Hi, next project. We run visitor services for towns and build our own field kit, and now we want a wheeled social robot. It finds its way across a town centre by stopping people and asking them, and it answers visitors' questions as it goes. So it needs a head with a face that shows whom it is looking at and whether it has understood, readable in daylight and from the side. It needs two arms to point with, one hand good for 0.3 kg of leaflets. It also carries our standard 15 inch open-frame touch screen (304 × 228 mm picture, VESA 100 mount). Eyes somewhere between 1.3 and 1.7 m up, please.

It has to pass a normal 800 × 2,000 mm door, fit a 1.2 m van bay, and stay under 160 kg. On the flat it should keep up with a walker, 1.2 m/s. Expect 10 % ramps, 10 mm lips at dropped kerbs, gutters 20 mm deep, and showers. Five hours on a charge; reckon with 250 W on average. Our chargers give 24 V and 30 A. It works among the public: it must stop before it hits anyone, anybody must be able to stop it, and an arm may not press a hand with more than 140 N (ISO/TS 15066). A 30 kg child will sit on any ledge you leave.

We'll build two a year. Parts and shop work should stay near €60,000 a robot, with very little spent on tooling. Our shop does sheet metal and machining, with two fitters and nobody trained to lay up composites. Show me a concept with the numbers behind it.

The designer's answer:

## What the street asks for

I reckon with 135 kg.

- **Ramp:** 135 × 9.81 × 0.10 = 132 N, plus 2 % rolling drag, makes 159 N. On two 300 mm wheels that is 12 N m each.
- **Energy:** 250 W × 5 h = 1,250 Wh.
- **Arm held level:** 4 kg (estimate) at half of a 545 mm reach, plus 0.3 kg at the tip, is 12 N m.
- **Public:** every stop must leave the robot standing, and every gap that closes is a finger trap.

## Choices that shape it

| Question | Taken | Rejected, and why |
|---|---|---|
| Base | Driven pair in the middle, castor at each corner | Driven pair at one end: at 1,200 × 800, with the axle 150 from the end, a corner swings at √(1,050² + 400²) = 1,124 mm, against 721 from the middle. Balancing on two wheels: it falls when a stop cuts the torque |
| Drive wheels | On sprung arms | Rigid: the castors bridge a gutter and the drive wheel hangs |
| Face | Moving features | Flat display: gaze can't be read from the side, and sun washes it out |
| Arm joints | Hollow strain wave gears | Planetary gears: half a degree of play is 5 mm at the fingertip, and the cables would run outside |
| Shells | Formed sheet | Laminate: nobody to lay it up. Injection moulding: tools shared by two robots a year |

## Keeping grip in a gutter

Each drive wheel trails on an 8 mm steel arm, 181 mm from pivot to axle. It swings 7.5° each way, so 181 × sin 7.5° = 24 mm up or down. A tension spring and the wheel's own weight load it with about 350 N at mid travel. The pivot lies 180 mm ahead of the axle and 135 mm up, so driving forward adds 135 / 180 of the pull to that load, and braking takes as much off. The ramp needs 80 N per wheel, a grip of 80 / 410 = 0.20.

The arm turns on a 20 mm stem in two 6204 bearings. The wheel load acts 79 mm outside the nearer bearing: 350 × 79 / 785 mm³ = 35 MPa. The spring pulls square to that with about 400 N, 33 mm out, which makes 39 MPa in all and leaves room for kerb shocks in C45 (yield about 300).

The 210 mm castors are sprung too. At a 10 mm lip each front one, carrying 230 N, needs 230 × √(105² − 95²) / 95 = 108 N. The pair needs 216 N, and the drive gives 2 × 20 / 0.15 = 267 N.

## Eleven joints from two modules

A large module serves shoulder pitch and roll (four). A small one serves arm twist, elbow and the three neck axes (seven). Each has a bought gear and, behind it, a bought frameless motor in a turned housing. Cables run through a 10 mm guide tube that turns with the output, inside the fast rotor shaft.

| Axis | Needs | Gives |
|---|---|---|
| Wheel | 12 N m, and 39 N m for a moment at a gutter's edge | 20 N m, and 40 N m for a moment |
| Shoulder | 12 N m | 0.29 × 100 × 0.7 = 20 N m |
| Elbow, twist | 1 kg at 0.13 m and 0.3 kg at 0.26 m: 2 N m | 7 N m |
| Neck nod, lean | 5 kg at 0.11 m, tipped 30°: 2.7 N m | 5 N m |
| Eyes, lids | friction and a little weight | 0.16 N m, 8 N at a 20 mm lever |
| Lip corners | bending silicone | 0.63 N m, 45 N at 14 mm |

Clear of the drives' flanges, the shoulder's pitch bracket is narrowest at its cable slot, where two lands of 13.5 × 7 mm remain. With 15 N m out of the leg's plane they see 15,000 / 220 = 68 MPa, low against the 240 at which 6061-T6 yields. The gear bearings' moment rating must be checked against the supplier's sheet.

The drivers limit current to what the pose needs plus a margin. In the shoulder that margin is 4.3 N m, or 123 N at 35 mm from the axis. In the elbow it is 2.8 N m, or 90 N at the hub's rim. Behind the straight elbow the covers stay 26 mm apart, and a cloth sleeve closes the fold.

## A face that people can read

Twenty-one servos move it: eight for each side's eye, lids, brow and ear, four for the lip corners, one for the jaw. Lids and eye tilt work through push rods, so their servos sit behind the eyes. Lips, brows and ears are silicone and give when touched. Eyes stand at 1,503 mm. The screen is centred at 1,087 mm and leans back 26° toward a standing reader.

## Body, rain and the child on the deck

The shells are 3 mm ASA. Two ABS ribs, 67 mm deep and 5 mm thick, cross under the rear deck. If one takes the whole child over a 500 mm span, 300 × 500 / 4 / 3,740 mm³ = 10 MPa.

Rain meets foam in the seams, a drained tray round the neck and a gutter under the back shell.

## Materials and processes

| Pieces | Material | Process | What it asks of the shape |
|---|---|---|---|
| Chassis | S235 tube 30 × 3, plate | sawn, laser-cut, welded | flat plates, straight cuts |
| Torso posts | 6063 tube 30 × 4 | sawn, drilled | through holes, rivet nuts |
| Shelves, side boxes | 5052 sheet | laser-cut, folded | one thickness, even bend radii |
| Joint housings, shafts | 6061, 303 stainless | turned | seats cut in one chucking |
| Arm and neck brackets | 6061 angle | milled | two set-ups |
| Shells, fenders | ASA | vacuum formed, routed | draft, open backs |
| Front panel | ABS | cut flat, bent hot | curved one way only |
| Face, arm covers, head frames | resin | printed | screw bosses built in |
| Lips, brows, ears | silicone | pressed in moulds | flat or plain curved backs |

Gears, motors, servos, scanners, computers, batteries, tyres and safety edges are bought.

## Power and stopping

Two 12.8 V, 60 Ah batteries in series hold 1,536 Wh and lie low, before and behind the drive motors. The main circuit runs in single 10 mm² cores behind a 60 A fuse.

Two chest buttons, a radio stop and the bumpers' safety edges drop both contactors. Four level scanners stop only the wheels. With 1.85 m/s² of braking (267 N on 144 kg, to be safe), 0.1 s delay and 100 mm margin, a stop from 1.41 m/s takes 780 mm. Below 0.1 m/s the scanner fields are muted so that people can reach the screen, and the safety edges guard alone.

## Building and servicing it

The chassis gets its wheels and power parts first. The torso is built on its side as a ladder: loaded shelves are laid on the right posts, then the left posts go on. Arms and neck come from the bench with cables threaded; plugs go on afterwards. Shells follow, then batteries, rear body, hatch and head, and last the side boxes and bumpers.

Main fuses lie behind the front hatch, those of arms, neck and face behind a door in the back. A battery change means taking off the rear body.

## Check against the brief

| Target | Verdict |
|---|---|
| 800 × 2,000 door | Met for size: 721 wide, about 1,660 high, 1,760 with an arm straight up. With 39 mm free on each side it goes through below 0.1 m/s, with a scanner field no wider than its path; whether the door frame stays out of that field must be tested |
| 1.2 m bay | Met: 1,077 |
| Eyes 1.3 to 1.7 m | Met: 1,503 |
| Face readable in daylight and from the side | To be tested with passers-by |
| Asks, answers, points | Pointing met: arms swing 180° up and 90° out. Speech to be tested in street noise |
| Screen, VESA 100 | Met for 304 × 228 mm and M4 at 100 × 100; check your screen's case against the 322 × 248 × 35 mm drawn |
| 160 kg | To be tested: 135 kg estimated; the springs are set for 144 kg |
| 1.2 m/s on the flat | Met: 540°/s × 150 mm = 1.41 m/s |
| 10 % ramp | Met for torque, 12 of 20 N m; wet grip to be tested |
| 10 mm lip | To be tested: from a standstill the load acts 54 mm nearer the arm's pivot, so each drive wheel needs 350 × 180 / 126 N × 54 mm = 27 N m, above its rated 20 but within the 40 it gives for a moment, and a grip of about 0.4 |
| 20 mm gutter | Missed at a square edge: 24 mm of wheel travel keeps the drive wheels down, but a square 20 mm edge would take 334 N at the front castors, more than the rated 267 N, and 300 × 180 / 105 N × 75 mm = 39 N m at each drive wheel, which bears some 300 N down there. The motors' peak of 40 N m leaves nothing to spare: they must give 45 N m for a second or two, and will weigh more. The grip of about 0.6 must be tested wet |
| Five hours | Met by calculation with new batteries: 81 % of the charge. Worn to 80 % they fall just short and must be replaced; heat in the closed body is still to be worked out |
| 24 V, 30 A charger | Missed by a fuse: the charge relay's 30 A blade would carry its full rating for two hours, and must be 40 A; to be checked: the charger must suit LiFePO4 cells, and its plug needs a pilot pin |
| 0.3 kg of leaflets in the hand | Missed for now: the drives carry the weight, but the hand is a plain paddle and needs a clip. Gear bearings to be checked |
| Stops before people | Above 0.1 m/s to be tested, above all in the wet. Below that missed: the soft bumper touches first, then it stops. The fields may be muted only at rest; creeping needs one of 0.1² / 1.74 + 0.01 + 0.1 + 0.2 = 0.32 m (the 0.2 is for toes, which the scanners look over), no wider than the robot's path, so that doors stay passable. It then waits until people step back. An arm held out reaches 0.12 m past the front bumper, or 0.45 m past the side: the wheels must stay locked until both arms hang |
| Anyone can stop it | Met: two chest buttons in front, and a push on either bumper. The buttons, drawn orange on white, must be red on yellow (ISO 13850) |
| 140 N on a hand | To be tested: 123 N calculated |
| 30 kg child | To be tested: the rib is strong enough (ABS yields at about 40 MPa), its bonds are unproven; fenders and bumpers have yet to be reckoned as seats |
| Showers | To be tested, once the servos and boards behind the open eye and brow gaps are sealed or coated, and spray-proof scanners chosen |
| €60,000, little tooling | Not costed: bought parts, and forming and printing outside your shop, need quotes before release; formed shells, two joint sizes, laser-cut sheet and prints serve it |

Weak spots, all still open:

- Full braking needs a grip of 133 / 250 = 0.53. Down a 10 % ramp only 0.87 m/s² remains, so speed there must stay near 1.0 m/s. The fields must be reckoned with the braking measured down a wet ramp; even 0.87 makes the longest 1.41² / 1.74 + 0.14 + 0.1 + 0.2 = 1.58 m, and the robot halts sooner in a crowd. From about 2 m on, the scanners, 0.23 m up, would take a 10 % ramp ahead for an obstacle; if wet braking asks for more than that, speed must fall instead.
- The soft castors let the body pitch about 1° to 90 N m; if the screen sways under a hand, they need stiffer springs.
- Elbow, twist and neck have no brakes and sink when power goes, which can trap a finger: add brakes, or drivers that short the windings to slow the fall.
- Full arm twist is free only with the arm raised, and the neck gives up some nod when it pans or leans; the controller must bar the rest.

The model that follows still has the old scanner fields, wheel motors, hand, charge fuse and button colours. It also lacks the wheel lock for raised arms, the rain protection of face and scanners, and brakes or shorting drivers for the joints that sink. It can't be released before all of these are put right.

design.py (build123d, millimetres) builds the pieces and their assembly, and ends with product, the parts list, where each made piece names the folder of its shop programs. Its other words: bodies: what moves as one, the first standing still; joins: how the copies of a body hold; joints: a tree, each at 0 in the pose drawn; flexible: thin and springy; stops: copies that meet at the end of a range; loops: pins that close a linkage; couples: gears, screws, belts and cables; rolls: how it runs on the floor; springs: their two ends; cables: drawn only; order: each copy with the way it comes from, and how far; show: about six seconds of the product at work; along: threaded on before the wire is fixed; slings: cloth or cord fast to two bodies; bends: pressed aside as the other moves; yearly: how many are made in a year; spec: the ratings, loads, sizes and flows of such a product; drives: what moves each axis; tools: tool points with their payload; tolerances: datums, sizes and fits that matter, by piece. Part 1 of 6:

FILE: design.py
"""It faces -y; +x is its own left."""
from bisect import bisect
from functools import cache
from itertools import accumulate
from math import acos, asin, atan2, cos, degrees, hypot, pi, radians, sin, sqrt, tan

from build123d import *


def polar(r, angle):
    return r * cos(radians(angle)), r * sin(radians(angle))


def circle(d, count, first=0):
    return [polar(d / 2, first + 360 * k / count) for k in range(count)]


X, Y, Z = Vector(1, 0, 0), Vector(0, 1, 0), Vector(0, 0, 1)
CUT, KEEP, HOME = Mode.SUBTRACT, Mode.INTERSECT, Location()
SIDES = {1: "Left", -1: "Right"}

# ---- Standard fasteners
PITCH = {2: 0.4, 2.5: 0.45, 3: 0.5, 4: 0.7, 5: 0.8, 6: 1, 8: 1.25, 10: 1.5, 12: 1.75, 16: 2}
CLEAR = {2: 2.4, 2.5: 2.9, 3: 3.4, 4: 4.5, 5: 5.5, 6: 6.6, 8: 9, 10: 11}
CAP_HEAD = {2: (3.8, 1.5), 2.5: (4.5, 2), 3: (5.5, 2.5), 4: (7, 3), 5: (8.5, 4), 6: (10, 5), 8: (13, 6)}  # ISO 4762: head, key
BUTTON_HEAD = {3: (5.7, 1.65, 2), 4: (7.6, 2.2, 2.5), 5: (9.5, 2.75, 3), 6: (10.5, 3.3, 4), 8: (14, 4.4, 5)}  # ISO 7380: head, height, key
PAN_HEAD = {2.2: (4.2, 1.83), 2.9: (5.5, 2.41), 4.8: (9.1, 3.98)}
LOCK_NUT = {5: (8, 4.7, 6.2), 6: (10, 5.2, 7), 8: (13, 6.8, 9.2), 12: (18, 10.8, 14.4), 16: (24, 14.8, 19.6)}  # ISO 7040: flats, hexagon, height
BEARING = {623: (3, 5.2, 10, 4), 6802: (15, 17.9, 24, 5), 6803: (17, 19.9, 26, 5), 6201: (12, 18.4, 32, 10), 6204: (20, 28.6, 47, 14)}  # bore, inner ring, outside, width

SHELL_WALL, SEAM = 3, 1
HEM_Z, TOP_Z = 292, 1341
SHOULDER_Y, SHOULDER_Z, SHOULDER_HOLE = -112, 1215, 116  # the front body meets the back here
NECK_Y, NECK_HOLE = -85, 150
FLANK_X, FLANK_LEAN = 340, 0.21  # the plane of the lower flanks: x at the hem, and its slope
FLANK_SEAM_Y, FLANK_SEAM_Z, WAIST_Z = -285, 574, 619
BELLY_R, BELLY_Y, BELLY_Z = 1850, -514, 270  # the front is one arc, upright at BELLY_Z,
CHEST_R, CHEST_ANGLE = 140, 33  # which rolls over into a tight one
BELLY_LENGTH = BELLY_R * radians(CHEST_ANGLE)
BACK_Y, BACK_R = 95, 207
SHELL_DRAFT = 0.02
TORSO_HALF = [(250, 351.4), (400, 319.9), (450, 309.4), (490, 300.6), (530, 290), (600, 261), (660, 252), (720, 249.5), (780, 248), (900, 243), (1000, 237), (1110, 231), (1150, 230), (1400, 230)]  # z, half width
FRONT_CORNER = [(0, 16, 16), (70, 22, 22), (155, 72, 68), (230, 124, 128), (315, 93, 140), (520, 57, 120), (660, 44, 95), (830, 33, 72), (960, 34, 75), (1080, 42, 95), (1180, 46, 105), (1260, 46, 105)]  # way up the front, blend across, blend in depth
BACK_CORNER = [(0, 102, 150), (500, 82, 140), (700, 56, 115), (830, 46, 105), (900, 46, 105)]
# The rear body, from the waist over the deck and down the tail: y, z, where its section points to, width and depth of the bevel
DECK_ROWS = [(-330, 586, -330, 35, 68), (-215, 614, -250, 32, 59), (-100, 643, -170, 30, 54), (30, 679, -100, 32, 54), (160, 709, -50, 37, 54), (260, 724, -20, 40, 48), (320, 731, -5, 40, 42), (350, 734, 0, 40, 38), (356, 705, 5, 34, 30), (360, 650, 10, 26, 24), (376, 585, 20, 20, 18), (435, 520, 30, 16, 14), (492, 440, 40, 14, 12), (521, 355, 50, 14, 12), (524, 300, 55, 14, 12), (526, 255, 60, 14, 12)]
DECK_FOOT_Z = 250
# The wheel arch fenders lie on the flanks: y and z of the rim, where its section points to, width of the bevel
FENDER_ROWS = [(-494, 272, -400, 22), (-492, 305, -395, 22), (-484, 340, -385, 22), (-425, 367, -365, 22), (-298, 402, -280, 26), (-172, 434, -180, 30), (-26, 468, -70, 33), (144, 508, 40, 42), (275, 530, 110, 52), (360, 526, 140, 66), (425, 478, 160, 66), (482, 405, 175, 60), (504, 335, 185, 52), (507, 300, 190, 48), (508, 272, 195, 48)]
FENDER_PROUD, FENDER_RISE, FENDER_R = 13, 0.13, 10
WHEEL_ARCH = [(-232, 270), (-229, 344, 30), (122, 420, 60), (230, 366, 40), (243, 270)]
# ---- Front panel and hatch, let into the front body on a frame that shows all round them
PANEL_HALF = [(340, 126), (500, 146), (642, 161), (776, 173), (912, 183), (1040, 188), (1216, 184), (1300, 178), (1400, 175)]  # z, half width of the opening
PANEL_FOOT_Z, PANEL_BORDER, HATCH_FOOT_Z, HATCH_TOP_Z = 352, 9, 371, 741
FRAME_WALL, FRAME_LAP, FRAME_LEDGE, GLUE = 5, 7, 18, 0.15
SCREEN_W, SCREEN_H, SCREEN_Z = 304, 228, 1087
BEZEL_W, BEZEL_H = 324, 254
RECESS_Z, RECESS_H, RECESS_TOP, RECESS_FOOT = 812, 116, 200, 290
PANE_W, PANE_H, PANE_DEPTH, PANE_UP = 88, 66, 34, 18
SENSOR_Z, BUTTON_X, BUTTON_HOLE = 1243, 140, 22.3  # IEC 60947-5-1 panel hole
SENSOR_WINDOWS = [(-60, 23, 42), (0, 46, 42)]  # x, width, height
SENSOR_SURROUND = (-92, 49, 58)  # from x to x, height
BEZEL_DEPTH, SCREEN_DEEP, SCREEN_MARGIN = 4.5, 35, 2
SCREEN_GAP, SCREEN_FOAM = 3.5, 5  # between bezel and screen, and the foam that is squeezed into it
SPEAKER, SPEAKER_SEAT, SPEAKER_SCREW_X, SPEAKER_SLOTS = (96, 36, 50), (68, -26), 54, 9  # on the roof of the recess, through which it speaks
HATCH_SCREWS = [(0, 385)]  # x, z
HATCH_TAB = (370, 6)  # z and radius of the tab that it is lifted by
HATCH_WINDOW_Z, HOOK_X = HATCH_TOP_Z - 45, (-125, 0, 125)  # three hooks hold the hatch's top down on its gasket
DOOR_T, TAPE_W, TAPE_T, TAPE_GAP = 2, 5, 2, 1.4  # hatch and fuse door are aluminium, on foam tape that is squeezed to its stop washers
HATCH_DEPTH = SHELL_WALL + GLUE - TAPE_GAP - DOOR_T
GASKET_Z, GASKET_FALL = HATCH_TOP_Z - 15, 0.1  # the ridge of the hatch's gasket, which sheds the water of the top seam to both sides
DOOR_Z, DOOR_OPENING, DOOR_LAP, DOOR_SCREW = 1050, (180, 106), 17, 11  # in the back, over the fuse box
CHEST_SHELF_Z, CHEST_BLOCK_X, CHEST_BLOCK_Y = 700, 80, -425
# ---- What stiffens the shells and keeps the rain out
TIE_Z, TIE_T, TIE_SCREW_X, TIE_WALL = 1110, 5, 206, 20.4  # the bar that holds the front body at the shoulders, and how far the shell lies from its screws
DECK_RIBS, RIB_T, RIB_DEEP = (3.75, 4.7), 5, 70  # the ribs' places count in DECK_ROWS
GUTTER_HALF, GUTTER_W, GUTTER_Z = 185, 28, WAIST_Z - 18
DRIP_R, DRIP_H, DRAIN_Y = 84, 18, 92  # the tray round the neck
SEAM_FOAM = 1.5  # the seam squeezes it by a third
SEAM_RIB_T, SEAM_RIB_X, SEAM_RIB_Z = 15, 205, (WAIST_Z + 6, TIE_Z - 20)  # the rib behind each flank's seam: thickness, inner edge, foot and top
STAY_Z, STAY_SCREW_X, STAY_BOLTS = (648, 960), 218, (-10, 10)  # two stays hold it to the front post
WAIST_LAP_Z, WAIST_LAP_H = 395, 110  # the lap behind the seam between front and rear body

# ---- Chassis, welded from tube and plate
TUBE, TUBE_WALL, PLATE = 30, 3, 6
THIN_BEND_R, BEND_R, FORK_BEND_R, FORE_BEND_R = 2, 4, 5, 6.5  # inside radii in 2, 3 and 5 mm sheet
DECK_Z, RAIL_X, RAIL_HALF = 266, 132, 480
AXLE_Y, AXLE_Z, TRACK = -20, 150, 498
CROSS_Y, CROSS_HALF = (AXLE_Y - 216, AXLE_Y + 216), 325
TRAY_HALF, TRAY_Z, TRAY_WALL, DRIVE_PLATE_X = 231, 82, 2, 169
DRIVE_WHEEL_D, DRIVE_RIM_D, DRIVE_WHEEL_W, MOTOR_FLANGE, MOTOR_BOLTS = 300, 230, 56, 12, circle(100, 4, 45)
BATTERY, TERMINAL, BATTERY_Y = (229, 138, 210), (85, -42), (AXLE_Y - 129, AXLE_Y + 129)
HEM_SCREW = -28
# Each drive wheel trails on a sprung arm, 24 up and down, so that it keeps its load in a gutter and on a kerb ramp. From the arm's pivot: axle, spring and stop
TRAILING_AXLE, TRAILING_HORN, TRAILING_STOP = (180, 15), (20, 116), (260, 25)
TRAILING_X, TRAILING_T, TRAILING_SWING, ANCHOR_Y = DRIVE_PLATE_X + 19, 8, 7.5, AXLE_Y + 100
TRAILING_PIVOT = (AXLE_Y - TRAILING_AXLE[0], AXLE_Z - TRAILING_AXLE[1])
# ---- Bumper, side boxes, heat sink
BUMPER_H, BUMPER_T, BUMPER_X, BUMPER_Y, BUMPER_R, BUMPER_LEG = 25, 10, 335.5, 513.5, 25, (328, 300)  # the flat bar behind the rail
EDGE_DEEP, EDGE_WALL, EDGE_FOOT = 20, 2.5, 3  # the round rail is a hollow safety edge: it switches after 3, and gives 14.5 in all
SIDE_X, SIDE_Z, SIDE_SCREW_X, SIDE_SCREW_Z = 330, 100, 312, (130, 205)
SIDE_RAIL, SIDE_RAIL_HALF = (12, 22, 4), TRAY_HALF + 4
SINK_W, SINK_H, SINK_DEEP, SINK_Z, SINK_RIBS, SINK_GAP, SINK_BASE = 104, 62, 26, 142, 4, 8, 10
# ---- Castors
CASTOR_X, CASTOR_Y, TRAIL = 214, (-410, 370), 45
CASTOR_D, CASTOR_W, HUB_D, TREAD_BLOCKS = 210, 55, 130, 32
HUB_Z = CASTOR_D / 2
PIVOT_Y, SPRING_Y, STOP_ARM, SWING = -10, -45, 24, (-10, 33)
PAD_D, PAD_T, SPRING_DOWN = 96, 8, 35  # the swivel stands on a pad, so that the crown's screws clear the tyre by 8 at the stop
FORK_T, FORK_FOOT, FORK_KNEE, FORK_TOP = 5, 92, 160, DECK_Z + PAD_T - 19
FORK_PATH = [(-70, FORK_FOOT), (-70, FORK_KNEE), (-46, FORK_TOP - FORK_T / 2), (46, FORK_TOP - FORK_T / 2), (70, FORK_KNEE), (70, FORK_FOOT)]
FOOT_X, ROCKER_X, ROCKER_T = 72.5, 74, 8
SWIVEL_BOLTS, STEM_BOLTS = circle(76, 4, 45), circle(42, 4, 45)
STOP_SLEEVE, DRIVE_STOP_SLEEVE, STOP_PLAY = 14, 16, 0.8  # polyurethane buffers on the stop screws
# Tension springs: wire, outside, coils, stretch. With the wheels' own weight they load each drive wheel with 350 N, each front castor with 230 N and each rear one with 125 N, so that it stands level.
# A front castor gives 1 mm to 10 N and a rear one to 7 N: the body pitches 1 degree to 90 N m, and 1.2 degrees when the brakes close.
COILS = {"front": (3.6, 21, 24, 12), "rear": (3.3, 21, 25, 9), "drive": (4, 28, 37, 79)}
BOBBIN_D, BOBBIN_NECK, BOBBIN_GROOVE, BOBBIN_LONG = 13, 9, (12, 18), 22
# ---- Torso frame
POST_Y, POST_FOOT, POST_TOP, POST_WALL = (-165, -15), DECK_Z + TUBE, 1252, 4
SHELF_T, SHELF_HALF, SHELF_FLANGE = 3, RAIL_X - TUBE / 2, 32
GUSSET_Z, SHOULDER_PLATE_Z, SCREEN_ARM_Z, BACK_SCREW_Z = (320, 400), (1150, 1235), (1000, 1060), (760, TIE_Z)
GUSSET_Y, SHOULDER_PLATE_T, BRACE_Z = (-250, -90, 70), 8, (790, 864)
LANE_Y, COMB_SCREW_Y = [POST_Y[0] + 26 + 11 * k for k in range(10)], (-120, -60)  # the cables rise side by side between the posts
# Bought units: width, depth, height, and the two feet
UNITS = {"Computer": (190, 165, 58), "Network switch": (96, 70, 26), "Servo converter": (110, 72, 30), "Inertial sensor": (36, 36, 20), "Contactor": (44, 56, 62), "Precharge resistor": (36, 28, 16),
         "Safety controller": (96, 45, 88), "Fuse holder": (62, 30, 32), "Return bar": (72, 24, 22), "Shunt regulator": (40, 50, 30), "Computer converter": (130, 62, 38), "Wheel driver": (120, 100, 26),
         "Wireless link": (90, 60, 22), "Fuse box": (110, 56, 35), "Branch fuses": (40, 24, 28), "Computer fuse box": (80, 40, 32), "Head hub": (44, 24, 10),
         "Isolator": (56, 56, 56), "Charging socket": (36, 56, 46), "Brake release": (36, 56, 46), "Reset button": (36, 56, 46), "Arm release": (36, 56, 46), "Charge relay": (26, 44, 44)}
UNIT_FOOT = 7
# These are worked from outside: each has a neck that comes through the back shell, and a foam washer round it
CONTROLS, CONTROL_Y, CONTROL_NECK, CONTROL_UP, CONTROL_HOLE = ("Isolator", "Charging socket", "Brake release", "Reset button", "Arm release"), 60.4, 22, 28, 25
# Shelves: height, front and rear edge, and what stands on them at x, y
SHELVES = {"Computer": (560, -345, 75, [("Computer", 0, -205), ("Computer", 0, -20), ("Computer fuse box", 0, -318), ("Charge relay", -83, -318)]),
           "Chest": (CHEST_SHELF_Z, -440, 88, [("Servo converter", 0, -235), ("Network switch", -40, -140), ("Wireless link", -40, -65), ("Inertial sensor", 62, -140),
                                               ("Isolator", 68, CONTROL_Y), ("Charging socket", -8, CONTROL_Y), ("Brake release", -76, CONTROL_Y)]),
           "Driver": (930, -190, 88, [("Fuse box", 0, -6), ("Reset button", 0, CONTROL_Y), ("Arm release", 76, CONTROL_Y)])}
POWER_Y, POWER_HALF = -360, 110
POWER_UNITS = [("Safety controller", -50, -85), ("Branch fuses", 70, -85), ("Computer converter", -33, -27), ("Shunt regulator", 80, -27), ("Precharge resistor", -72, 36), ("Contactor", 76, 36), ("Contactor", 0, 36),
               ("Return bar", -60, 88), ("Fuse holder", 66, 88)]
DRIVER_SPOTS = [(x, y) for y in (-150, -80) for x in (-78, -26, 26, 78)][:7]
DRIVER_W, DRIVER_L, DRIVER_HOLES, STANDOFF = 44, 54, 47, 6
PORTS = {"bus": (-12.7, 22.3), "motor": (12, 22.3), "encoder": (-12.6, -22.6), "brake": (15.6, -22.6)}
KERB_SCANNER, KERB_TILT, LEVEL_SCANNER_Y = (-322, 816), 28, -35
SIDE_SCANNER = (266, -216, 122)  # one hangs behind each side box, and looks out under it along the whole flank

# ---- Joint modules. z runs from the output face (0) back through gear, motor, brake and encoder.
MODULE = {
    "large": dict(d=62, gear=24, long=66, output=42, spigot=18, bolts=circle(31, 6), bolt=4, dowel=polar(15.5, 30), ties=circle(55, 6, 30), stator=(31, 48, 16), rotor=(30, 12), shaft=17, bearing=6803, brake=12, encoder=24),
    "small": dict(d=54, gear=22, long=48, output=36, spigot=16, bolts=[polar(13, a) for a in (60, 120, 240, 300)], bolt=3, dowel=polar(13, 0), ties=circle(46, 4, 45), stator=(25, 38, 12), rotor=(24, 8), shaft=15, bearing=6802, brake=0, encoder=20)}
GEAR_RATIO, LINK_T, CASE_GRIP = 100, 6, 18
GUIDE_BORE, GUIDE_D, SHAFT_BORE = 10, 12, 12.8  # the cables lie in a guide tube that turns with the output, inside the fast rotor shaft
WASHER_SEAT, FRONT_BEARING, ENCODER_H, SHAFT_FLAT = -7, -13, 5, 0.7
SLEEVE_BORE, SLEEVE_D = 6.5, 8
# ---- Arms, drawn about the point where pitch, roll and twist cross
ARM_X, PITCH_FACE_X, PITCH_T = 265, 221, 7
ROLL_HALF, TWIST_TOP = MODULE["large"]["long"] / 2, -43
TWIST_FACE = TWIST_TOP - MODULE["small"]["long"]
ELBOW_Y, ELBOW_Z, ELBOW_R, ELBOW_FOLD, BONE_X, BONE_T = -12, -290, 31, 135, -15.5, 5
ELBOW_FACE = BONE_X + BONE_T + MODULE["small"]["long"]
CAP_R, COVER_WALL, WRIST_Z, REACH, HAND_X = 56, 2, -500, 545, 11
SHOULDER_ROWS = [(0, -33.5, 33.5, -42, 32.5, 3), (-44, -33.5, 33.5, -42, 32.5, 6), (-64, -32.5, 32.5, -42, 38, 15), (TWIST_FACE + 0.5, -30.5, 30.5, -42, 40, 24)]  # z, x0, x1, y0, y1, corner
UPPER_ARM_ROWS = [(TWIST_FACE - 0.5, -30.5, 30.5, -42, 40, 24), (-155, -26, 35, -42, 47, 24), (-222, -21, 41, -43, 53, 22), (ELBOW_Z, -18, 45, -43, 56, 20)]
FOREARM_ROWS = [UPPER_ARM_ROWS[-1], (-360, -16, 44, -42, 54, 21), (-430, -13, 39, -38, 47, 22), (-475, -10, 34, -32, 38, 20), (WRIST_Z, -6, 28, -23, 27, 15)]
COVER_SPLIT = (0, 8, 17)  # x of the seams of shoulder, upper arm and forearm
ELBOW_GAP = {1: 9, -1: 16}  # above and below the axis, between the covers behind the straight elbow: 25 for a finger, ISO 13854
GAITER_T, GAITER_FREE, GAITER_HUB, GAITER_SEAM_Y = 0.5, 77, 12, 2  # the cloth sleeve over the arm; how far from the elbow it leaves the covers and meets the hub; its seams
BOARD_Z, COVER_SCREW_Z, FOREARM_SCREW_Z, HAND_SCREW_Z = (-165, -231), (-131, -199), (-400, -440), (-470, -486)
# ---- Neck; the head is drawn about the point where its three axes cross
NECK_Z, NECK_FOOT, LEAN_FACE, HEAD_PLATE_Z = 1400, -92, 36, 46
NOD_HALF, TOP_PLATE_T = MODULE["small"]["long"] / 2, 8
# The yoke's leg is cranked back round the open jaw at full nod and lean: down from the nod axis, y and radius of the corners of its front and rear edge
YOKE_FRONT, YOKE_REAR = [(43, -20, 4), (50, 4, 7), (66, 4, 7), (83, -20, 3)], [(32, 20, 8), (46, 30, 8), (72, 30, 8), (84, 20, 6)]

# ---- Head: z, x0, x1, y0, y1, fullness in front and behind
HEAD_ROWS = [(-55, -22, 22, -66, 6, 2.2, 2.2), (-46, -44, 44, -86, 52, 2.2, 2.2), (-22, -69, 69, -102, 90, 2.3, 2.2), (12, -92, 92, -110, 104, 2.4, 2.2), (55, -113, 113, -108, 113, 2.7, 2.2), (103, -125, 125, -101, 118, 3.1, 2.3),
             (160, -122, 122, -101, 117, 3.1, 2.3), (200, -111, 111, -95, 106, 2.9, 2.3), (226, -93, 93, -82, 88, 2.7, 2.3), (242, -64, 64, -57, 61, 2.5, 2.3), (249, -24, 24, -20, 24, 2.4, 2.3)]
FRINGE_ROWS = [(200, -112, 112, -96, 107, 2.9, 2.3), (228, -97, 97, -90, 90, 2.9, 2.3), (245, -76, 76, -80, 66, 2.8, 2.3), (254, -30, 30, -34, 22, 2.4, 2.3)]  # the cap's crown is fuller in front
HEAD_WALL, CAP_PROUD, CAP_TILT = 2.5, 3.5, 18
HAIRLINE, NAPE = [(-130, 221), (-82, 220), (-45, 210), (-12, 182), (9, 148), (15, 128)], [(15, 85), (38, 20)]  # y, z
NECK_OPENING = [(-76, -80), (-46, -24), (20, -19), (130, 4), (130, -80)]  # y, z
CHIN_CUT, CHIN_BACK, CHIN_SHORT, MOUTH = [(39, 10), (70, -42), (70, -70)], -46, 7, (38, 18)
EYE, EYE_R, LID_R, SOCKET_D, SOCKET_SPLAY, IRIS_D = (67, -66, 103), 35, (36, 38), 82, 18, 26
LID_EDGE, LID_WIDE, LID_SWING = {1: 15, -1: 17}, 72, (-30, 40)
BROW_X, BROW_Z, BROW_PIVOT, BROW_SERVO_Y = 55, 165, (-30, 172), -80
LIP_X, LIP_CRANK, LIP_Z, LIP_SERVO_Y = 20, 14, {1: 24, -1: 2}, -88
JAW_PIVOT, JAW_X, JAW_OPEN = (-40, 24), 52, 25
EAR, EAR_HUB_D, EAR_SPLAY = (131, 15, 108), 43, 48
# Soft features: where their back curves (radius, centre), and rows x, z, half height, thickness
UPPER_LIP = (165, (0, 53.5), [(-44, 27, 1.5, 3), (-35, 24.5, 5, 9), (-14, 26, 6.5, 9), (0, 25, 5.6, 9), (14, 26, 6.5, 9), (35, 24.5, 5, 9), (44, 27, 1.5, 3)])
LOWER_LIP = (112, (0, 1.3), [(-42, 4, 1.5, 3), (-34, 2, 5, 9.5), (-16, 0.5, 6.5, 9.5), (0, 0, 7, 9.5), (16, 0.5, 6.5, 9.5), (34, 2, 5, 9.5), (42, 4, 1.5, 3)])
BROW = (135, (28, 31.5), [(24, 161, 2, 3), (36, 163, 4.5, 6), (55, 165, 6.5, 8), (74, 162, 4.5, 6), (87, 157, 1.8, 3)])
# ---- Face mechanism. A servo is drawn from the top of its case, on its output's axis.
SERVO_TABS, SERVO_SEAT, HORN, SERVO_LEAD = (-8.5, 19.5), -9, (0.6, 5.6), (14, 0, -25)
SPLINE_TEETH, SPLINE_R = 20, (2.4, 2.1)  # micro servo spline 20T x 4.8: tips and roots
LEVER, ROD_LENGTH, ROD_T = 20, 62, 1.5
# From an eye's centre toward the nose: where carrier, lids and the post begin and end
CARRIER_U, LID_U, POST_U = (36, 41), {-1: (45, 48), 1: (48.3, 51.3)}, (54.6, 62.8)
LID_HUB_U, LID_BUSH, POST_BUSH, BUSH_D = {-1: 41.7, 1: 48.3}, 6, 8, 6  # where each lid's hub begins, and the bronze bushes
# Each push rod: its direction, its lever's direction (from +y toward +z), and the face that it lies on
EYE_RODS = {"upper lid": (12, 102, 51.3), "lower lid": (-18, -108, 51.3), "eye tilt": (50, -40, 41)}
FRAME_Z = HEAD_PLATE_Z + 3
FRAME_SCREWS, FACE_SCREW, TEMPLE_SCREW, SKULL_SCREW = [(24, -44), (62, -6)], (78, -46, 57), (110, 8, 140), (88.5, 44, 70)
LEAD_HOLE = (65, 38)
SERVO_BOARD, SERVO_BOARD_Y, SERVO_BOARD_HOLES = (112, 44), 54, [(-51, 0), (51, 0)]


# ======== Features that many pieces use

def point(frame, *p):
    return tuple(round(v, 4) for v in (frame * Pos(*p)).position)


def heading(frame, way):
    return tuple(round(v, 6) for v in (frame * Pos(way)).position - frame.position)


def facing(at, way, across=None):
    """A place at this point whose z runs along way."""
    return Plane(at, x_dir=across, z_dir=way).location


def block(x0, x1, y0, y1, z0, z1, mode=Mode.ADD):
    with Locations(((x0 + x1) / 2, (y0 + y1) / 2, (z0 + z1) / 2)):
        Box(abs(x1 - x0), abs(y1 - y0), abs(z1 - z0), mode=mode)


def rod(d, start, way, length, mode=Mode.ADD):
    add(Solid.make_cylinder(d / 2, length, Plane(start, z_dir=way)), mode=mode)


def outline(points, r=0):
    """A face within corners (u, v) or (u, v, radius)."""
    with BuildSketch() as sketch:
        Polygon(*[p[:2] for p in points], align=None)
        for p in points:
            if radius := p[2] if len(p) > 2 else r:
                fillet(sketch.vertices().sort_by_distance((*p[:2], 0))[0], radius)
    return sketch.sketch


def oblong(u0, u1, v0, v1, r=0):
    return outline([(u0, v0), (u1, v0), (u1, v1), (u0, v1)], r)


def hull(*discs):
    """The outline of a lever round discs (u, v, radius), given anticlockwise."""
    edges, ends = [], []
    for (u0, v0, r0), (u1, v1, r1) in zip(discs, discs[1:] + discs[:1]):
        angle = atan2(v1 - v0, u1 - u0) - acos((r0 - r1) / hypot(u1 - u0, v1 - v0))
        out = Vector(cos(angle), sin(angle))
        ends.append((Vector(u0, v0) + out * r0, Vector(u1, v1) + out * r1))
    for (a, b), (c, _) in zip(ends, ends[1:] + ends[:1]):
        edges += [Edge.make_line(a, b), Edge.make_tangent_arc(b, b - a, c)]
    return Face(Wire(edges))


def prism(sketch, axis, start, end, mode=Mode.ADD):
    """Extrudes a sketch along "x" (drawn in y, z), "y" (drawn in x, z) or "z"."""
    plane, way = {"x": (Plane.YZ, X), "y": (Plane.XZ, Y), "z": (Plane.XY, Z)}[axis]
    extrude(Pos(way * start) * (plane * sketch), amount=end - start, dir=way, mode=mode)


def turned(profile, mode=Mode.ADD):
    """Revolves corners (r, z) about z."""
    revolve(Plane.XZ * outline(profile), Axis.Z, mode=mode)


def ring(bore, d, z0, z1, mode=Mode.ADD):
    turned([(bore / 2, z0), (d / 2, z0), (d / 2, z1), (bore / 2, z1)], mode)


def broken(profile):
    """A turned profile with a lead-in chamfer at each corner (r, z, chamfer)."""
    out = []
    for a, b, c in zip(profile[-1:] + profile[:-1], profile, profile[1:] + profile[:1]):
        toward = lambda p: tuple(b[i] + (p[i] - b[i]) * b[2] / hypot(p[0] - b[0], p[1] - b[1]) for i in (0, 1))
        out += [toward(a), toward(c)] if len(b) > 2 else [b]
    return out


def drilled(spots, way, d, depth, **more):
    """Holes from a face; more: tap (and tap_depth), ream or countersink."""
    return [dict(at=tuple(p), along=tuple(way), d=d, depth=depth, **more) for p in spots]


def for_rivet_nuts(spots, way, wall):
    """Seats for flush M5 rivet nuts in a tube's wall."""
    return drilled(spots, way, 7, wall + 0.5, countersink=9)


def for_clinch_nuts(spots, way, t, size=4):
    """Holes for M4 or M5 self-clinching nuts, from the face that the nuts lie on."""
    return drilled(spots, way, size + 1.4, t)


def tapped(spots, way, size, depth, blind=False):
    """Threads of this depth; a blind one is drilled three pitches deeper."""
    return drilled(spots, way, round(size - PITCH[size], 1), depth + 3 * PITCH[size] * blind, tap=size, tap_depth=depth)


def reamed(spots, way, d, depth):
    return drilled(spots, way, round(d - 0.2, 1) if d < 13.1 else d - 0.5, depth, ream=d)


def sunk(spots, way, size, depth):
    return drilled(spots, way, CLEAR[size], depth, countersink=round(2.24 * size + 0.1, 1))


def bore(holes):
    """Cuts holes; threads are drawn plain, at the major diameter."""
    tools = []
    for h in holes:
        face = Plane(h["at"], z_dir=h["along"])
        tools.append(Solid.make_cylinder(h.get("ream", h["d"]) / 2, h["depth"], face))
        if "tap" in h:
            tools.append(Solid.make_cylinder(h["tap"] / 2, h["tap_depth"], face))
        if "countersink" in h:
            tools.append(Solid.make_cone(h["countersink"] / 2, h["d"] / 2, (h["countersink"] - h["d"]) / 2, face))
    add(tools, mode=CUT)


def threads(holes):
    return [{"male": False, "d": h["tap"], "pitch": PITCH[h["tap"]], "from": h["at"], "to": tuple(Vector(h["at"]) + Vector(h["along"]) * h["tap_depth"])} for h in holes if "tap" in h]


def stud(size, z0, z1):
    return [{"male": True, "d": size, "pitch": PITCH[size], "from": (0, 0, z0), "to": (0, 0, z1)}]


def folded(path, t, r):
    """The section of a bent sheet: path is its middle line, r the inside radius."""
    points = [Vector(*p) for p in path]
    ways = [(b - a).normalized() for a, b in zip(points, points[1:])]
    left = [Z.cross(w) for w in ways]
    sides = []
    for s in (1, -1):
        side = [tuple(points[0] + left[0] * s * t / 2)[:2]]
        for p, a, b, u, v in zip(points[1:], left, left[1:], ways, ways[1:]):
            side.append((*tuple(p + (a + b) * (s * t / 2 / (1 + a.dot(b))))[:2], r if s * u.cross(v).Z > 0 else r + t))
        sides.append(side + [tuple(points[-1] + left[-1] * s * t / 2)[:2]])
    return outline(sides[0] + sides[1][::-1])


def handed(side):
    """Turns the left piece that is being built into the right one."""
    if side < 0:
        mirror(about=Plane.YZ, mode=Mode.REPLACE)


# ======== Sculpted skins

def faired(rows, key):
    """The row at key, on curves through the rows that never overshoot them."""
    k = min(max(bisect([r[0] for r in rows], key) - 1, 0), len(rows) - 2)
    rate = lambda i: [(v - u) / (rows[i + 1][0] - rows[i][0]) for u, v in zip(rows[i], rows[i + 1])]
    slope = lambda i: [2 * p * q / (p + q) if p * q > 0 else 0 for p, q in zip(rate(max(i - 1, 0)), rate(min(i, len(rows) - 2)))]
    h = rows[k + 1][0] - rows[k][0]
    t = (key - rows[k][0]) / h
    return [(1 + 2 * t) * (1 - t) ** 2 * a + t * (1 - t) ** 2 * h * p + t * t * (3 - 2 * t) * b + t * t * (t - 1) * h * q for a, b, p, q in zip(rows[k], rows[k + 1], slope(k), slope(k + 1))][1:]


def flowing(rows, t):
    """The point at t on a cubic B-spline that the rows control; t counts rows."""
    rows = [[2 * a - b for a, b in zip(*rows[:2])], *rows, [2 * b - a for a, b in zip(*rows[-2:])]]
    k = min(max(int(t), 0), len(rows) - 4)
    u = t - k
    weights = ((1 - u) ** 3, 3 * u ** 3 - 6 * u * u + 4, -3 * u ** 3 + 3 * u * u + 3 * u + 1, u ** 3)
    return [sum(w * v for w, v in zip(weights, column)) / 6 for column in zip(*rows[k:k + 4])]


def blended(corners):
    """Runs of (point, direction) along corners (point, blend before, blend after); the ends are plain points."""
    points = [corners[0], *(c[0] for c in corners[1:-1]), corners[-1]]
    runs = [[(points[0], points[1] - points[0])]]
    for a, (b, before, after), c in zip(points, corners[1:-1], points[2:]):
        u, v = (b - a).normalized() * before, (c - b).normalized() * after
        runs.append([(b - u + u * sin(t) + v * (1 - cos(t)), u * cos(t) + v * sin(t)) for t in (k * pi / 16 for k in range(9))])
    return runs + [[(points[-1], points[-1] - points[-2])]]


def skin(section, stations, depth=0):
    """A loft through section(s) at the stations, depth under that surface all over."""
    wires = []
    for s in stations:
        corners = section(s)
        middle = (corners[0] + corners[-1] + corners[1][0] + corners[-2][0]) / 4
        flat = (corners[1][0] - corners[0]).cross(corners[-1] - corners[0]).normalized()
        runs = []
        for run, behind, ahead in zip(*(blended(section(s + ds)) for ds in (0, -0.01, 0.01))):
            runs.append([])
            for (p, way), (p0, _), (p1, _) in zip(run, behind, ahead):
                inward = way.cross(flat if s in (stations[0], stations[-1]) else p1 - p0).normalized()
                runs[-1].append(p + inward * depth * (1 if inward.dot(middle - p) > 0 else -1))
        edges = []
        for before, run, after in zip(runs, runs[1:-1], runs[2:]):
            ends = [(run[0] - before[-1]).normalized() * (run[1] - run[0]).length, (after[0] - run[-1]).normalized() * (run[-1] - run[-2]).length]
            edges += [Edge.make_line(before[-1], run[0]), Edge.make_spline(run, ends, parameters=list(range(len(run))), scale=False)]
        wires.append(Wire([*edges, Edge.make_line(runs[-2][-1], runs[-1][0]), Edge.make_line(runs[-1][0], runs[0][0])]))
    return Solid.make_loft(wires)


def spread(first, last, count):
    return [first + (last - first) * k / count for k in range(count + 1)]


def both_sides(half):
    """A symmetric section from its +x half."""
    other = lambda p: Vector(-p.X, p.Y, p.Z)
    return [*half, *((other(p), b, a) for p, a, b in half[:0:-1]), other(half[0])]


def oval(z, x0, x1, y0, y1, n, mid=None):
    """A level section; n: 2 an ellipse, 4 nearly square, (front, back) if they differ; mid: y of its widest line."""
    x, half, mid, edges = (x0 + x1) / 2, (x1 - x0) / 2, (y0 + y1) / 2 if mid is None else mid, []
    for deep, power in zip((y0 - mid, y1 - mid), n if isinstance(n, tuple) else (n, n)):
        fine = [Vector(x + half * abs(cos(t)) ** (2 / power) * (1 if t < pi / 2 else -1), mid + deep * round(sin(t), 9) ** (2 / power), z) for t in spread(0, pi, 200)]
        run = [0, *accumulate((b - a).length for a, b in zip(fine, fine[1:]))]
        spots = [(bisect(run, s) - 1, s) for s in spread(0, run[-1], 12)[1:-1]]
        points = [fine[0], *(fine[i] + (fine[i + 1] - fine[i]) * ((s - run[i]) / (run[i + 1] - run[i])) for i, s in spots), fine[-1]]
        edges.append(Edge.make_spline(points, [Y * (way * deep / abs(deep) * run[-1] / 12) for way in (1, -1)], parameters=list(range(13)), scale=False))
    return Wire(edges)


def sculpted(rows, wall=0, count=24):
    """A smooth solid through rows (z, x0, x1, y0, y1, n front, n back), or what lies wall inside it."""
    steps = [0, *accumulate(hypot(b[0] - a[0], max(abs(v - u) for u, v in zip(a[1:5], b[1:5]))) for a, b in zip(rows, rows[1:]))]
    table, wires = [(s, *r) for s, r in zip(steps, rows)], []
    for s in spread(0, steps[-1], count):
        r, ahead = faired(table, s), faired(table, s + 0.1)
        lean = [atan2((ahead[i] - r[i]) * (-1) ** i, ahead[0] - r[0]) for i in range(1, 5)]
        mean = sum(lean) / 4
        sizes = [r[i] - wall * (-1) ** i * (1 - sin(mean) * sin(a)) / cos(a) for i, a in zip(range(1, 5), lean)]
        wires.append(oval(r[0] + wall * sin(mean), *sizes, (r[5], r[6])))
    return Solid.make_loft(wires)


# ======== Standard parts

def hex_socket(key, top, depth):
    prism(outline(circle(key / cos(pi / 6), 6)), "z", top - depth, top, CUT)


@cache
def make_cap_screw(d, length):
    head, key = CAP_HEAD[d]
    with BuildPart() as screw:
        turned(broken([(0, -length), (d / 2, -length, d / 10), (d / 2, 0), (head / 2, 0), (head / 2, d, d / 10), (0, d)]))
        hex_socket(key, d, 0.55 * d)
    return screw.part


@cache
def make_button_screw(d, length):
    head, high, key = BUTTON_HEAD[d]
    with BuildPart() as screw:
        turned(broken([(0, -length), (d / 2, -length, d / 10), (d / 2, 0), (head / 2, 0), (head / 2, 0.2 * high), (0.36 * head, 0.7 * high), (0.24 * head, high), (0, high)]))
        hex_socket(key, high, 0.6 * high)
    return screw.part


@cache
def make_countersunk_screw(d, length):
    with BuildPart() as screw:
        turned(broken([(0, -length), (d / 2, -length, d / 10), (d / 2, -0.62 * d), (1.12 * d, 0), (0, 0)]))
        hex_socket(BUTTON_HEAD[d][2], 0, 0.44 * d)
    return screw.part


@cache
def make_tapping_screw(d, length):
    head, high = PAN_HEAD[d]
    with BuildPart() as screw:
        turned([(0, -length), (0.1 * d, -length), (d / 2, 0.8 * d - length), (d / 2, 0), (head / 2, 0), (head / 2, 0.55 * high), (head / 3, high), (0, high)])
    return screw.part


@cache
def make_set_screw(d, length):
    with BuildPart() as screw:
        turned(broken([(0, -length), (d / 2, -length, 0.12 * d), (d / 2, 0), (0, 0)]))
        hex_socket(d / 2, 0, 0.75 * d)
    return screw.part


@cache
def make_lock_nut(d):
    flats, hexagon, high = LOCK_NUT[d]
    with BuildPart() as nut:
        prism(outline(circle(flats / cos(pi / 6), 6)), "z", 0, hexagon)
        turned([(0, hexagon), (0.47 * flats, hexagon), (0.4 * flats, high), (0, high)])
        rod(d, (0, 0, 0), Z, high, CUT)
    return nut.part


@cache
def make_ring(hole, d, high):
    """A washer, sleeve or ring that stands on z = 0."""
    with BuildPart() as part:
        ring(hole, d, 0, high)
    return part.part


def make_inner_ring(number):
    hole, inner, _, wide = BEARING[number]
    return make_ring(hole, inner, wide)


@cache
def make_outer_ring(number):
    _, inner, d, wide = BEARING[number]
    shield = (inner + d) / 4 + 0.1 * (d - inner)
    with BuildPart() as part:
        turned([(inner / 2 + 0.1, 0.3), (shield, 0.3), (shield, 0), (d / 2, 0), (d / 2, wide), (shield, wide), (shield, wide - 0.3), (inner / 2 + 0.1, wide - 0.3)])
    return part.part


# ======== Body shells

def way_up(z):
    """The way along the front from its foot to height z, on the belly's arc."""
    return BELLY_R * asin((z - BELLY_Z) / BELLY_R)


def front(s, depth=0):
    """The plane that touches the front at s, depth under it: x across, y up the front, z outward."""
    belly = min(s, BELLY_LENGTH) / BELLY_R
    angle = belly + max(s - BELLY_LENGTH, 0) / CHEST_R
    out = lambda a: Vector(0, -cos(a), sin(a))
    centre = Vector(0, BELLY_Y + BELLY_R, BELLY_Z) + out(belly) * (BELLY_R - CHEST_R)
    return Plane(centre + out(angle) * (CHEST_R - depth), x_dir=X, z_dir=out(angle))


def torso_section(edge, spine, across, deep):
    half = faired(TORSO_HALF, spine.Z)[0]
    way = 1 if edge.Y > spine.Y or spine.Y < SHOULDER_Y else -1
    side = lambda p: p + X * (half - SHELL_DRAFT * way * (p.Y - SHOULDER_Y))
    return both_sides([side(spine), (side(edge), deep, across)])


def front_section(s):
    edge, over = front(s).origin, max(s - 860, 0) / 360
    spine = Vector(0, SHOULDER_Y + 20 + 25 * over * over, min(edge.Z, front(860).origin.Z + 320 * over / (1 + 3 * over)))
    return torso_section(edge, spine, *faired(FRONT_CORNER, s))


def back_section(s):
    foot, knee = WAIST_Z - 20, TOP_Z - BACK_R
    angle, over = max(s + foot - knee, 0) / BACK_R, max(s + foot - knee, 0) / 350
    edge = Vector(0, SHOULDER_Y + BACK_R * cos(angle), min(foot + s, knee) + BACK_R * sin(angle))
    spine = Vector(0, SHOULDER_Y - 20 - 25 * over * over, min(foot + s, knee) + 350 * over / (1 + 7 * over))
    return torso_section(edge, spine, *faired(BACK_CORNER, s))


def flank(p):
    return Vector(FLANK_X - FLANK_LEAN * (p.Z - HEM_Z), p.Y, p.Z)


def deck_section(t):
    y, z, foot, wide, deep = flowing(DECK_ROWS, t)
    edge, spine = Vector(0, y, z), Vector(0, foot, DECK_FOOT_Z)
    low = flank(edge + (spine - edge).normalized() * deep)
    return both_sides([flank(spine), (low, 7, 7), (edge + X * (low.X - wide), 7, 7)])


FLANK_PLANE = Plane((FLANK_X + GLUE, 0, HEM_Z), x_dir=Y, z_dir=(1, 0, FLANK_LEAN))


def fender_bevel(t):
    """Where the fender's bevel leaves the flank, and where it meets the top."""
    y, z, foot, bevel = flowing(FENDER_ROWS, t)
    rim = Vector(y, (z - HEM_Z) * hypot(1, FLANK_LEAN))
    ridge = rim + (Vector(foot, -40) - rim).normalized() * bevel
    return rim, ridge + Z * (FENDER_PROUD + FENDER_RISE * ridge.Y)


@cache
def front_skin(depth=0):
    return skin(front_section, spread(0, 1220, 43), depth)


@cache
def back_skin(depth=0):
    return skin(back_section, spread(0, 870, 30), depth)


@cache
def deck_skin(depth=0):
    return skin(deck_section, spread(0, len(DECK_ROWS) - 1, 45), depth)


@cache
def fender_skin(depth=0):
    levels, rails = (Plane.XY.offset(-8), Plane((0, 0, FENDER_PROUD), z_dir=(0, -FENDER_RISE, 1)).offset(-depth)), ([], [])
    for t in spread(0, len(FENDER_ROWS) - 1, 28):
        (rim, ridge), (ahead, _) = fender_bevel(t), fender_bevel(t + 0.01)
        under = Axis(rim + (ahead - rim).cross(ridge - rim).normalized() * depth, ridge - rim)
        for rail, level in zip(rails, levels):
            rail.append(under.intersect(level))
    curves = [Edge.make_spline(rail, parameters=list(range(len(rail)))) for rail in rails]
    solid = Solid.make_loft([Wire([curve, Edge.make_line(curve @ 1, curve @ 0)]) for curve in curves], ruled=True)
    return solid.fillet(FENDER_R - depth, [solid.edges().sort_by(Axis.Z)[-1]])


def panel_outline(inset, foot, r=14):
    """The front opening, seen from the front, made smaller by inset."""
    with BuildSketch() as sketch:
        with BuildLine():
            left = Spline([(faired(PANEL_HALF, z)[0] - inset, z) for z in spread(foot, 1400, 8)])
            right = mirror(left, about=Plane.YZ)
            for end in (0, 1):
                Line(left @ end, ((left @ end).X * -1, (left @ end).Y))
        make_face()
        fillet(sketch.vertices().group_by(Axis.Y)[0], r)
    return sketch.sketch


def front_band(outer, inner, first, last):
    """The side view of a sheet between two depths under the front, from one way along it to another."""
    at = lambda s, depth: tuple(front(s, depth).origin)[1:]
    stops = [first, *([BELLY_LENGTH] if last > BELLY_LENGTH else []), last]
    with BuildSketch() as sketch:
        with BuildLine():
            for depth in (outer, inner):
                for a, b in zip(stops, stops[1:]):
                    ThreePointArc(at(a, depth), at((a + b) / 2, depth), at(b, depth))
            for s in (first, last):
                Line(at(s, outer), at(s, inner))
        make_face()
    return sketch.sketch


FRONT_END = BELLY_LENGTH + CHEST_R * radians(84 - CHEST_ANGLE)
WAIST_CUT = [(FLANK_SEAM_Y, 200), (0, 200), (0, WAIST_Z + 29), (FLANK_SEAM_Y, FLANK_SEAM_Z, 11)]
BACK_HOLES = drilled([(s * RAIL_X, BACK_Y, z) for s in SIDES for z in BACK_SCREW_Z], -Y, 6.6, SHELL_WALL + 1)
CONTROL_SPOTS = [(x, z + CONTROL_UP) for z, _, _, units in SHELVES.values() for unit, x, _ in units if unit in CONTROLS]
CONTROL_HOLES = drilled([(x, BACK_Y + 0.5, z) for x, z in CONTROL_SPOTS], -Y, CONTROL_HOLE, SHELL_WALL + 1.5)


DOOR_AT = facing((0, BACK_Y, DOOR_Z), Y, X)
DOOR_SCREWS = [(u * (DOOR_OPENING[0] / 2 + DOOR_SCREW - 2), v * (DOOR_OPENING[1] / 2 + DOOR_SCREW)) for u in (-1, 0, 1) for v in SIDES]
DOOR_HOLES = drilled([point(DOOR_AT, *p, 0.5) for p in DOOR_SCREWS], -Y, 4, SHELL_WALL + 1.5)


def door_outline(grow=0):
    wide, high = (size / 2 + grow for size in DOOR_OPENING)
    return oblong(-wide, wide, -high, high, 10)


def shoulder_outline():
    return Pos(SHOULDER_Y, SHOULDER_Z) * Face(Wire.make_circle(SHOULDER_HOLE / 2))


def neck_outline():
    return hull((0, NECK_Y, NECK_HOLE / 2), (0, -200, NECK_HOLE / 2))


def hatch_holes(depth, d, through):
    planes = [(x, front(way_up(z), depth)) for x, z in HATCH_SCREWS]
    return [h for x, p in planes for h in drilled([p.origin + X * x], -p.z_dir, d, through + 0.1)]


def window(plane, sketch, reach=30):
    extrude(plane * sketch, amount=reach, both=True, mode=CUT)


def sensor_windows(plane):
    for x, wide, high in SENSOR_WINDOWS:
        window(plane, oblong(x - wide / 2, x + wide / 2, -high / 2, high / 2, 9))


def recess_outline(grow=0):
    top, foot, high = RECESS_TOP / 2 + grow, RECESS_FOOT / 2 + 1.5 * grow, RECESS_H / 2 + grow
    return outline([(-foot, -high), (foot, -high), (top, high), (-top, high)], 5 + grow)


def deck_opening():
    """Where the torso stands in the rear body, seen from above."""
    with BuildSketch() as sketch:
        with BuildLine():
            side = Polyline((273, -340), (260, SHOULDER_Y), (258, -50))
            corner = Spline(side @ 1, (228, 52), (150, BACK_Y + 2), tangents=[side % 1, -X])
            Line(corner @ 1, (0, BACK_Y + 2))
            Line((0, -340), side @ 0)
            mirror(about=Plane.YZ)
        make_face()
    return sketch.sketch


@cache
def make_front_body():
    with BuildPart() as shell:
        add(front_skin())
        block(-400, 400, -600, SHOULDER_Y - SEAM / 2, HEM_Z, 1400, KEEP)
        add(front_skin(SHELL_WALL), mode=CUT)
        prism(panel_outline(0, PANEL_FOOT_Z), "y", -600, 0, CUT)
        prism(outline(WAIST_CUT), "x", -400, 400, CUT)
        prism(shoulder_outline(), "x", -400, 400, CUT)
    return shell.part


@cache
def make_back_shell():
    with BuildPart() as shell:
        add(back_skin())
        block(-400, 400, SHOULDER_Y + SEAM / 2, 200, WAIST_Z, 1400, KEEP)
        add(back_skin(SHELL_WALL), mode=CUT)
        prism(shoulder_outline(), "x", -400, 400, CUT)
        prism(neck_outline(), "z", 1280, 1380, CUT)
        window(DOOR_AT, door_outline(), 10)
        bore(BACK_HOLES + CONTROL_HOLES + DOOR_HOLES)
    return shell.part


DOOR_INSERTS = drilled([(*p, 0) for p in DOOR_SCREWS], Z, 4, FRAME_WALL)


@cache
def make_door_frame():  # bonded inside the back shell
    with BuildPart() as frame:
        prism(door_outline(DOOR_LAP), "z", 0, FRAME_WALL)
        prism(door_outline(), "z", 0, FRAME_WALL, CUT)
        bore(DOOR_INSERTS)
    return frame.part


@cache
def make_door_gasket():
    with BuildPart() as gasket:
        prism(door_outline(1 + TAPE_W), "z", 0, TAPE_T)
        prism(door_outline(1), "z", 0, TAPE_T, CUT)
    return gasket.part


@cache
def make_fuse_door():
    with BuildPart() as door:
        prism(door_outline(DOOR_LAP), "z", 0, DOOR_T)
        bore(drilled([(*p, 0) for p in DOOR_SCREWS], Z, 3.6, DOOR_T))
    return door.part


SEAL_Y = SHOULDER_Y + (SEAM - SEAM_FOAM) / 2


@cache
def make_seam_seal(up):  # on the back shell's rim, from the shoulder up to the neck or down to the waist
    rim = [f for f in make_back_shell().faces().group_by(Axis.Y)[0] if f.center().X > 0]
    with BuildPart() as seal:
        extrude(Pos(Y * -SEAL_Y) * max(rim, key=lambda f: up * f.center().Z), SEAM_FOAM, dir=-Y)
    return seal.part


SEAM_RIB_HOLES = drilled([(STAY_SCREW_X, z, -SEAM_RIB_T / 2) for z in STAY_Z], Z, 6, SEAM_RIB_T)


@cache
def make_seam_rib():  # bonded inside the front body's rear edge; the back shell laps over its other half
    room = Plane.XZ.offset(SEAM_RIB_T / 2 - SHOULDER_Y).to_local_coords(front_skin(SHELL_WALL))
    with BuildPart() as rib:
        prism(Pos(X * -GLUE) * (oblong(SEAM_RIB_X, 400, *SEAM_RIB_Z, 6) & room).face(), "z", -SEAM_RIB_T / 2, SEAM_RIB_T / 2)
        bore(SEAM_RIB_HOLES)
    return rib.part


GUTTER_Y = BACK_Y - SHELL_WALL - GLUE - 1
GUTTER_PATH = [(GUTTER_Y, WAIST_Z + 30), (GUTTER_Y, GUTTER_Z), (GUTTER_Y + GUTTER_W, GUTTER_Z), (GUTTER_Y + GUTTER_W, WAIST_Z - 2)]


@cache
def make_gutter():  # under the back shell's foot: it takes the water of back and deck past the batteries to the wheel wells
    with BuildPart() as gutter:
        prism(folded(GUTTER_PATH, 2, THIN_BEND_R), "x", -GUTTER_HALF, GUTTER_HALF)
        for s in SIDES:
            block(s * (GUTTER_HALF - 40), s * 200, GUTTER_Y - 5, GUTTER_Y + 5, WAIST_Z - 2, WAIST_Z + 40, CUT)
    return gutter.part


@cache
def make_rear_body():
    with BuildPart() as shell:
        add(deck_skin())
        block(-400, 400, FLANK_SEAM_Y + SEAM, 600, HEM_Z, 800, KEEP)
        add(deck_skin(SHELL_WALL), mode=CUT)
        prism(deck_opening(), "z", 500, 800, CUT)
    return shell.part


def rib_plane(k):
    """Square to the deck: x across, y out of the deck, z forward."""
    here, ahead = (Vector(0, *flowing(DECK_ROWS, DECK_RIBS[k] + dt)[:2]) for dt in (0, 0.01))
    return Plane(here, x_dir=X, z_dir=here - ahead)


@cache
def make_deck_rib(k):  # bonded under the deck, from flank to flank, so that a child can sit there
    room = rib_plane(k).to_local_coords(deck_skin(SHELL_WALL))
    fore, aft = (Pos(0, -GLUE, -z) * (Pos(Z * z) * oblong(-400, 400, -RIB_DEEP, 10) & room).face() for z in (-RIB_T / 2, RIB_T / 2))
    with BuildPart() as rib:
        prism(fore & aft, "z", -RIB_T / 2, RIB_T / 2)
    return rib.part


def arch_outline():
    return outline([(y, (z - HEM_Z) * hypot(1, FLANK_LEAN), *r) for y, z, *r in WHEEL_ARCH])


@cache
def make_fender(side):
    with BuildPart() as shell:
        add(fender_skin())
        block(-600, 600, 3, 300, 0, 80, KEEP)
        add(fender_skin(SHELL_WALL), mode=CUT)
        prism(arch_outline(), "z", -10, 80, CUT)
        handed(side)
    return shell.part


FRAME_HOLES = hatch_holes(SHELL_WALL + GLUE, 4, FRAME_WALL)

@cache
def make_panel_frame():
    outer = SHELL_WALL + GLUE
    with BuildPart() as frame:
        prism(front_band(outer, outer + FRAME_WALL, 40, FRONT_END), "x", -200, 200)
        prism(panel_outline(-FRAME_LAP, PANEL_FOOT_Z - FRAME_LAP, 20), "y", -600, 0, KEEP)
        for first, last, foot in ((0, way_up(HATCH_WINDOW_Z), HATCH_FOOT_Z + 30), (way_up(HATCH_TOP_Z + 7), FRONT_END + 5, 700)):
            with BuildPart(mode=CUT):
                prism(front_band(-5, 20, first, last), "x", -200, 200)
                prism(panel_outline(FRAME_LEDGE, foot), "y", -600, 0, KEEP)
        bore(FRAME_HOLES)
    return frame.part


@cache
def make_front_panel():
    with BuildPart() as panel:
        prism(front_band(0, SHELL_WALL, way_up(HATCH_TOP_Z + SEAM), FRONT_END), "x", -200, 200)
        prism(panel_outline(PANEL_BORDER, HATCH_FOOT_Z), "y", -600, 0, KEEP)
        window(front(way_up(SCREEN_Z)), oblong(-BEZEL_W / 2, BEZEL_W / 2, -BEZEL_H / 2, BEZEL_H / 2, 2))
        window(front(way_up(RECESS_Z)), recess_outline())
        sensor_windows(front(way_up(SENSOR_Z)))
        for side in SIDES:
            rod(BUTTON_HOLE, front(way_up(SENSOR_Z), 10).origin + X * side * BUTTON_X, front(way_up(SENSOR_Z)).z_dir, 20, CUT)
        window(front(FRONT_END - 44), Pos(Y * 60) * Face(Wire.make_circle(NECK_HOLE / 2)))  # far enough forward for the open jaw
    return panel.part


@cache
def make_hatch():
    with BuildSketch() as shape:
        add(panel_outline(PANEL_BORDER, HATCH_FOOT_Z, 8))
        with Locations((0, HATCH_TAB[0])):
            Circle(HATCH_TAB[1])
    with BuildPart() as hatch:
        prism(front_band(HATCH_DEPTH, HATCH_DEPTH + DOOR_T, 40, way_up(HATCH_TOP_Z - SEAM)), "x", -200, 200)
        prism(shape.sketch, "y", -600, 0, KEEP)
        bore(hatch_holes(HATCH_DEPTH - 0.05, 3.6, DOOR_T))
    return hatch.part


@cache
def make_hatch_gasket():  # on the frame, over the window and down its sides; the foot is left open as a drain
    with BuildPart() as gasket:
        prism(front_band(SHELL_WALL + GLUE - TAPE_T, SHELL_WALL + GLUE, way_up(HATCH_FOOT_Z + 10), way_up(HATCH_TOP_Z)), "x", -200, 200)
        for inset, mode in ((0, KEEP), (TAPE_W, CUT)):
            ridge, eaves = GASKET_Z - inset, GASKET_Z - inset - 200 * GASKET_FALL
            roof = outline([(-200, HEM_Z), (200, HEM_Z), (200, eaves), (0, ridge), (-200, eaves)])
            prism(panel_outline(PANEL_BORDER + 2 + inset, PANEL_FOOT_Z) & roof, "y", -600, 0, mode)
    return gasket.part


def behind_panel(depth):
    """All that lies in front of this depth, for a piece drawn on a plane that touches the belly."""
    with BuildSketch() as sketch:
        with BuildLine():
            bow = RadiusArc((-200, sqrt((BELLY_R - depth) ** 2 - 200 ** 2) - BELLY_R), (200, sqrt((BELLY_R - depth) ** 2 - 200 ** 2) - BELLY_R), BELLY_R - depth)
            Polyline(bow @ 1, (200, 20), (-200, 20), bow @ 0)
        make_face()
    prism(sketch.sketch, "x", -200, 200, CUT)


def screen_outline(grow):
    return oblong(-SCREEN_W / 2 - grow, SCREEN_W / 2 + grow, -SCREEN_H / 2 - grow, SCREEN_H / 2 + grow, 1)


@cache
def make_bezel():
    wide, high = BEZEL_W / 2, BEZEL_H / 2
    with BuildPart() as bezel:
        prism(oblong(-wide - 3, wide + 3, -high - 5, high + 5, 3), "z", -BEZEL_DEPTH - 6, 0)
        behind_panel(SHELL_WALL + GLUE)
        prism(oblong(0.4 - wide, wide - 0.4, 0.4 - high, high - 0.4, 2), "z", -BEZEL_DEPTH - 5, -BEZEL_DEPTH + 1)
        prism(screen_outline(SCREEN_MARGIN), "z", -20, 5, CUT)
    return bezel.part


@cache
def make_screen_gasket():
    with BuildPart() as gasket:
        prism(screen_outline(SCREEN_MARGIN + 6.5), "z", -SCREEN_FOAM, 0)
        prism(screen_outline(SCREEN_MARGIN + 0.5), "z", -SCREEN_FOAM, 0, CUT)
    return gasket.part


@cache
def make_recess_liner():
    pane = lambda grow: oblong(-PANE_W / 2 - grow, PANE_W / 2 + grow, PANE_UP - PANE_H / 2 - grow, PANE_UP + PANE_H / 2 + grow, 2 + grow)
    seat, deep = SPEAKER_SEAT
    with BuildPart() as liner:
        prism(recess_outline(5), "z", -7.5, 0)
        loft([Pos(Z * -7) * recess_outline(3), Pos(Z * (-PANE_DEPTH - 2)) * pane(7)], ruled=True)
        block(-SPEAKER_SCREW_X - 6, SPEAKER_SCREW_X + 6, RECESS_H / 2, seat, deep - 14, deep + 14)
        behind_panel(SHELL_WALL + GLUE)
        block(-42, 42, RECESS_H / 2 + 1, seat, deep - 10, deep + 11, CUT)
        with Locations((0, RECESS_H / 2 - 2, deep + 3)), GridLocations(9, 0, SPEAKER_SLOTS, 1):
            Box(5, 10, 16, mode=CUT)
        bore(drilled([(s * SPEAKER_SCREW_X, seat, deep) for s in SIDES], -Y, 2.3, 9))
        loft([Pos(Z * -3) * recess_outline(0), Pos(Z * -PANE_DEPTH) * pane(0)], ruled=True, mode=CUT)
        prism(pane(0), "z", -PANE_DEPTH - 5, -PANE_DEPTH + 1, CUT)
    return liner.part


@cache
def make_loudspeaker():  # drawn on its front, which faces down
    wide, deep, high = SPEAKER
    with BuildPart() as speaker:
        prism(oblong(-wide / 2, wide / 2, -deep / 2, deep / 2, 3), "z", 0, high)
        prism(oblong(-SPEAKER_SCREW_X - 6, SPEAKER_SCREW_X + 6, -10, 10, 2), "z", 0, 2)
        loft([oblong(-42, 42, -12, 12, 11), Pos(Z * 10) * oblong(-12, 12, -6, 6, 5)], ruled=True, mode=CUT)
        bore(drilled([(s * SPEAKER_SCREW_X, 0, 0) for s in SIDES], Z, 3.2, 2))
    return speaker.part


@cache
def make_sensor_surround():
    first, last, high = SENSOR_SURROUND
    with BuildPart() as surround:
        prism(oblong(first, last, -high / 2, high / 2, 24), "z", 0, 2)
        sensor_windows(Plane.XY)
    return surround.part


@cache
def make_scanner_window():
    with BuildPart() as pane:
        prism(oblong(-PANE_W / 2 - 6, PANE_W / 2 + 6, -PANE_H / 2 - 6, PANE_H / 2 + 6, 6), "z", 0, 2)
    return pane.part


@cache
def make_sensor_window():
    with BuildPart() as pane:
        prism(oblong(-84, 34, -27, 27, 6), "z", 0, 2)
    return pane.part


@cache
def make_stop_button_head():
    with BuildPart() as head:
        turned([(0, -20), (11, -20), (11, 0), (16, 0), (16, 2), (9, 3), (9, 8), (12, 9), (12, 14), (9, 17), (0, 18)])
    return head.part
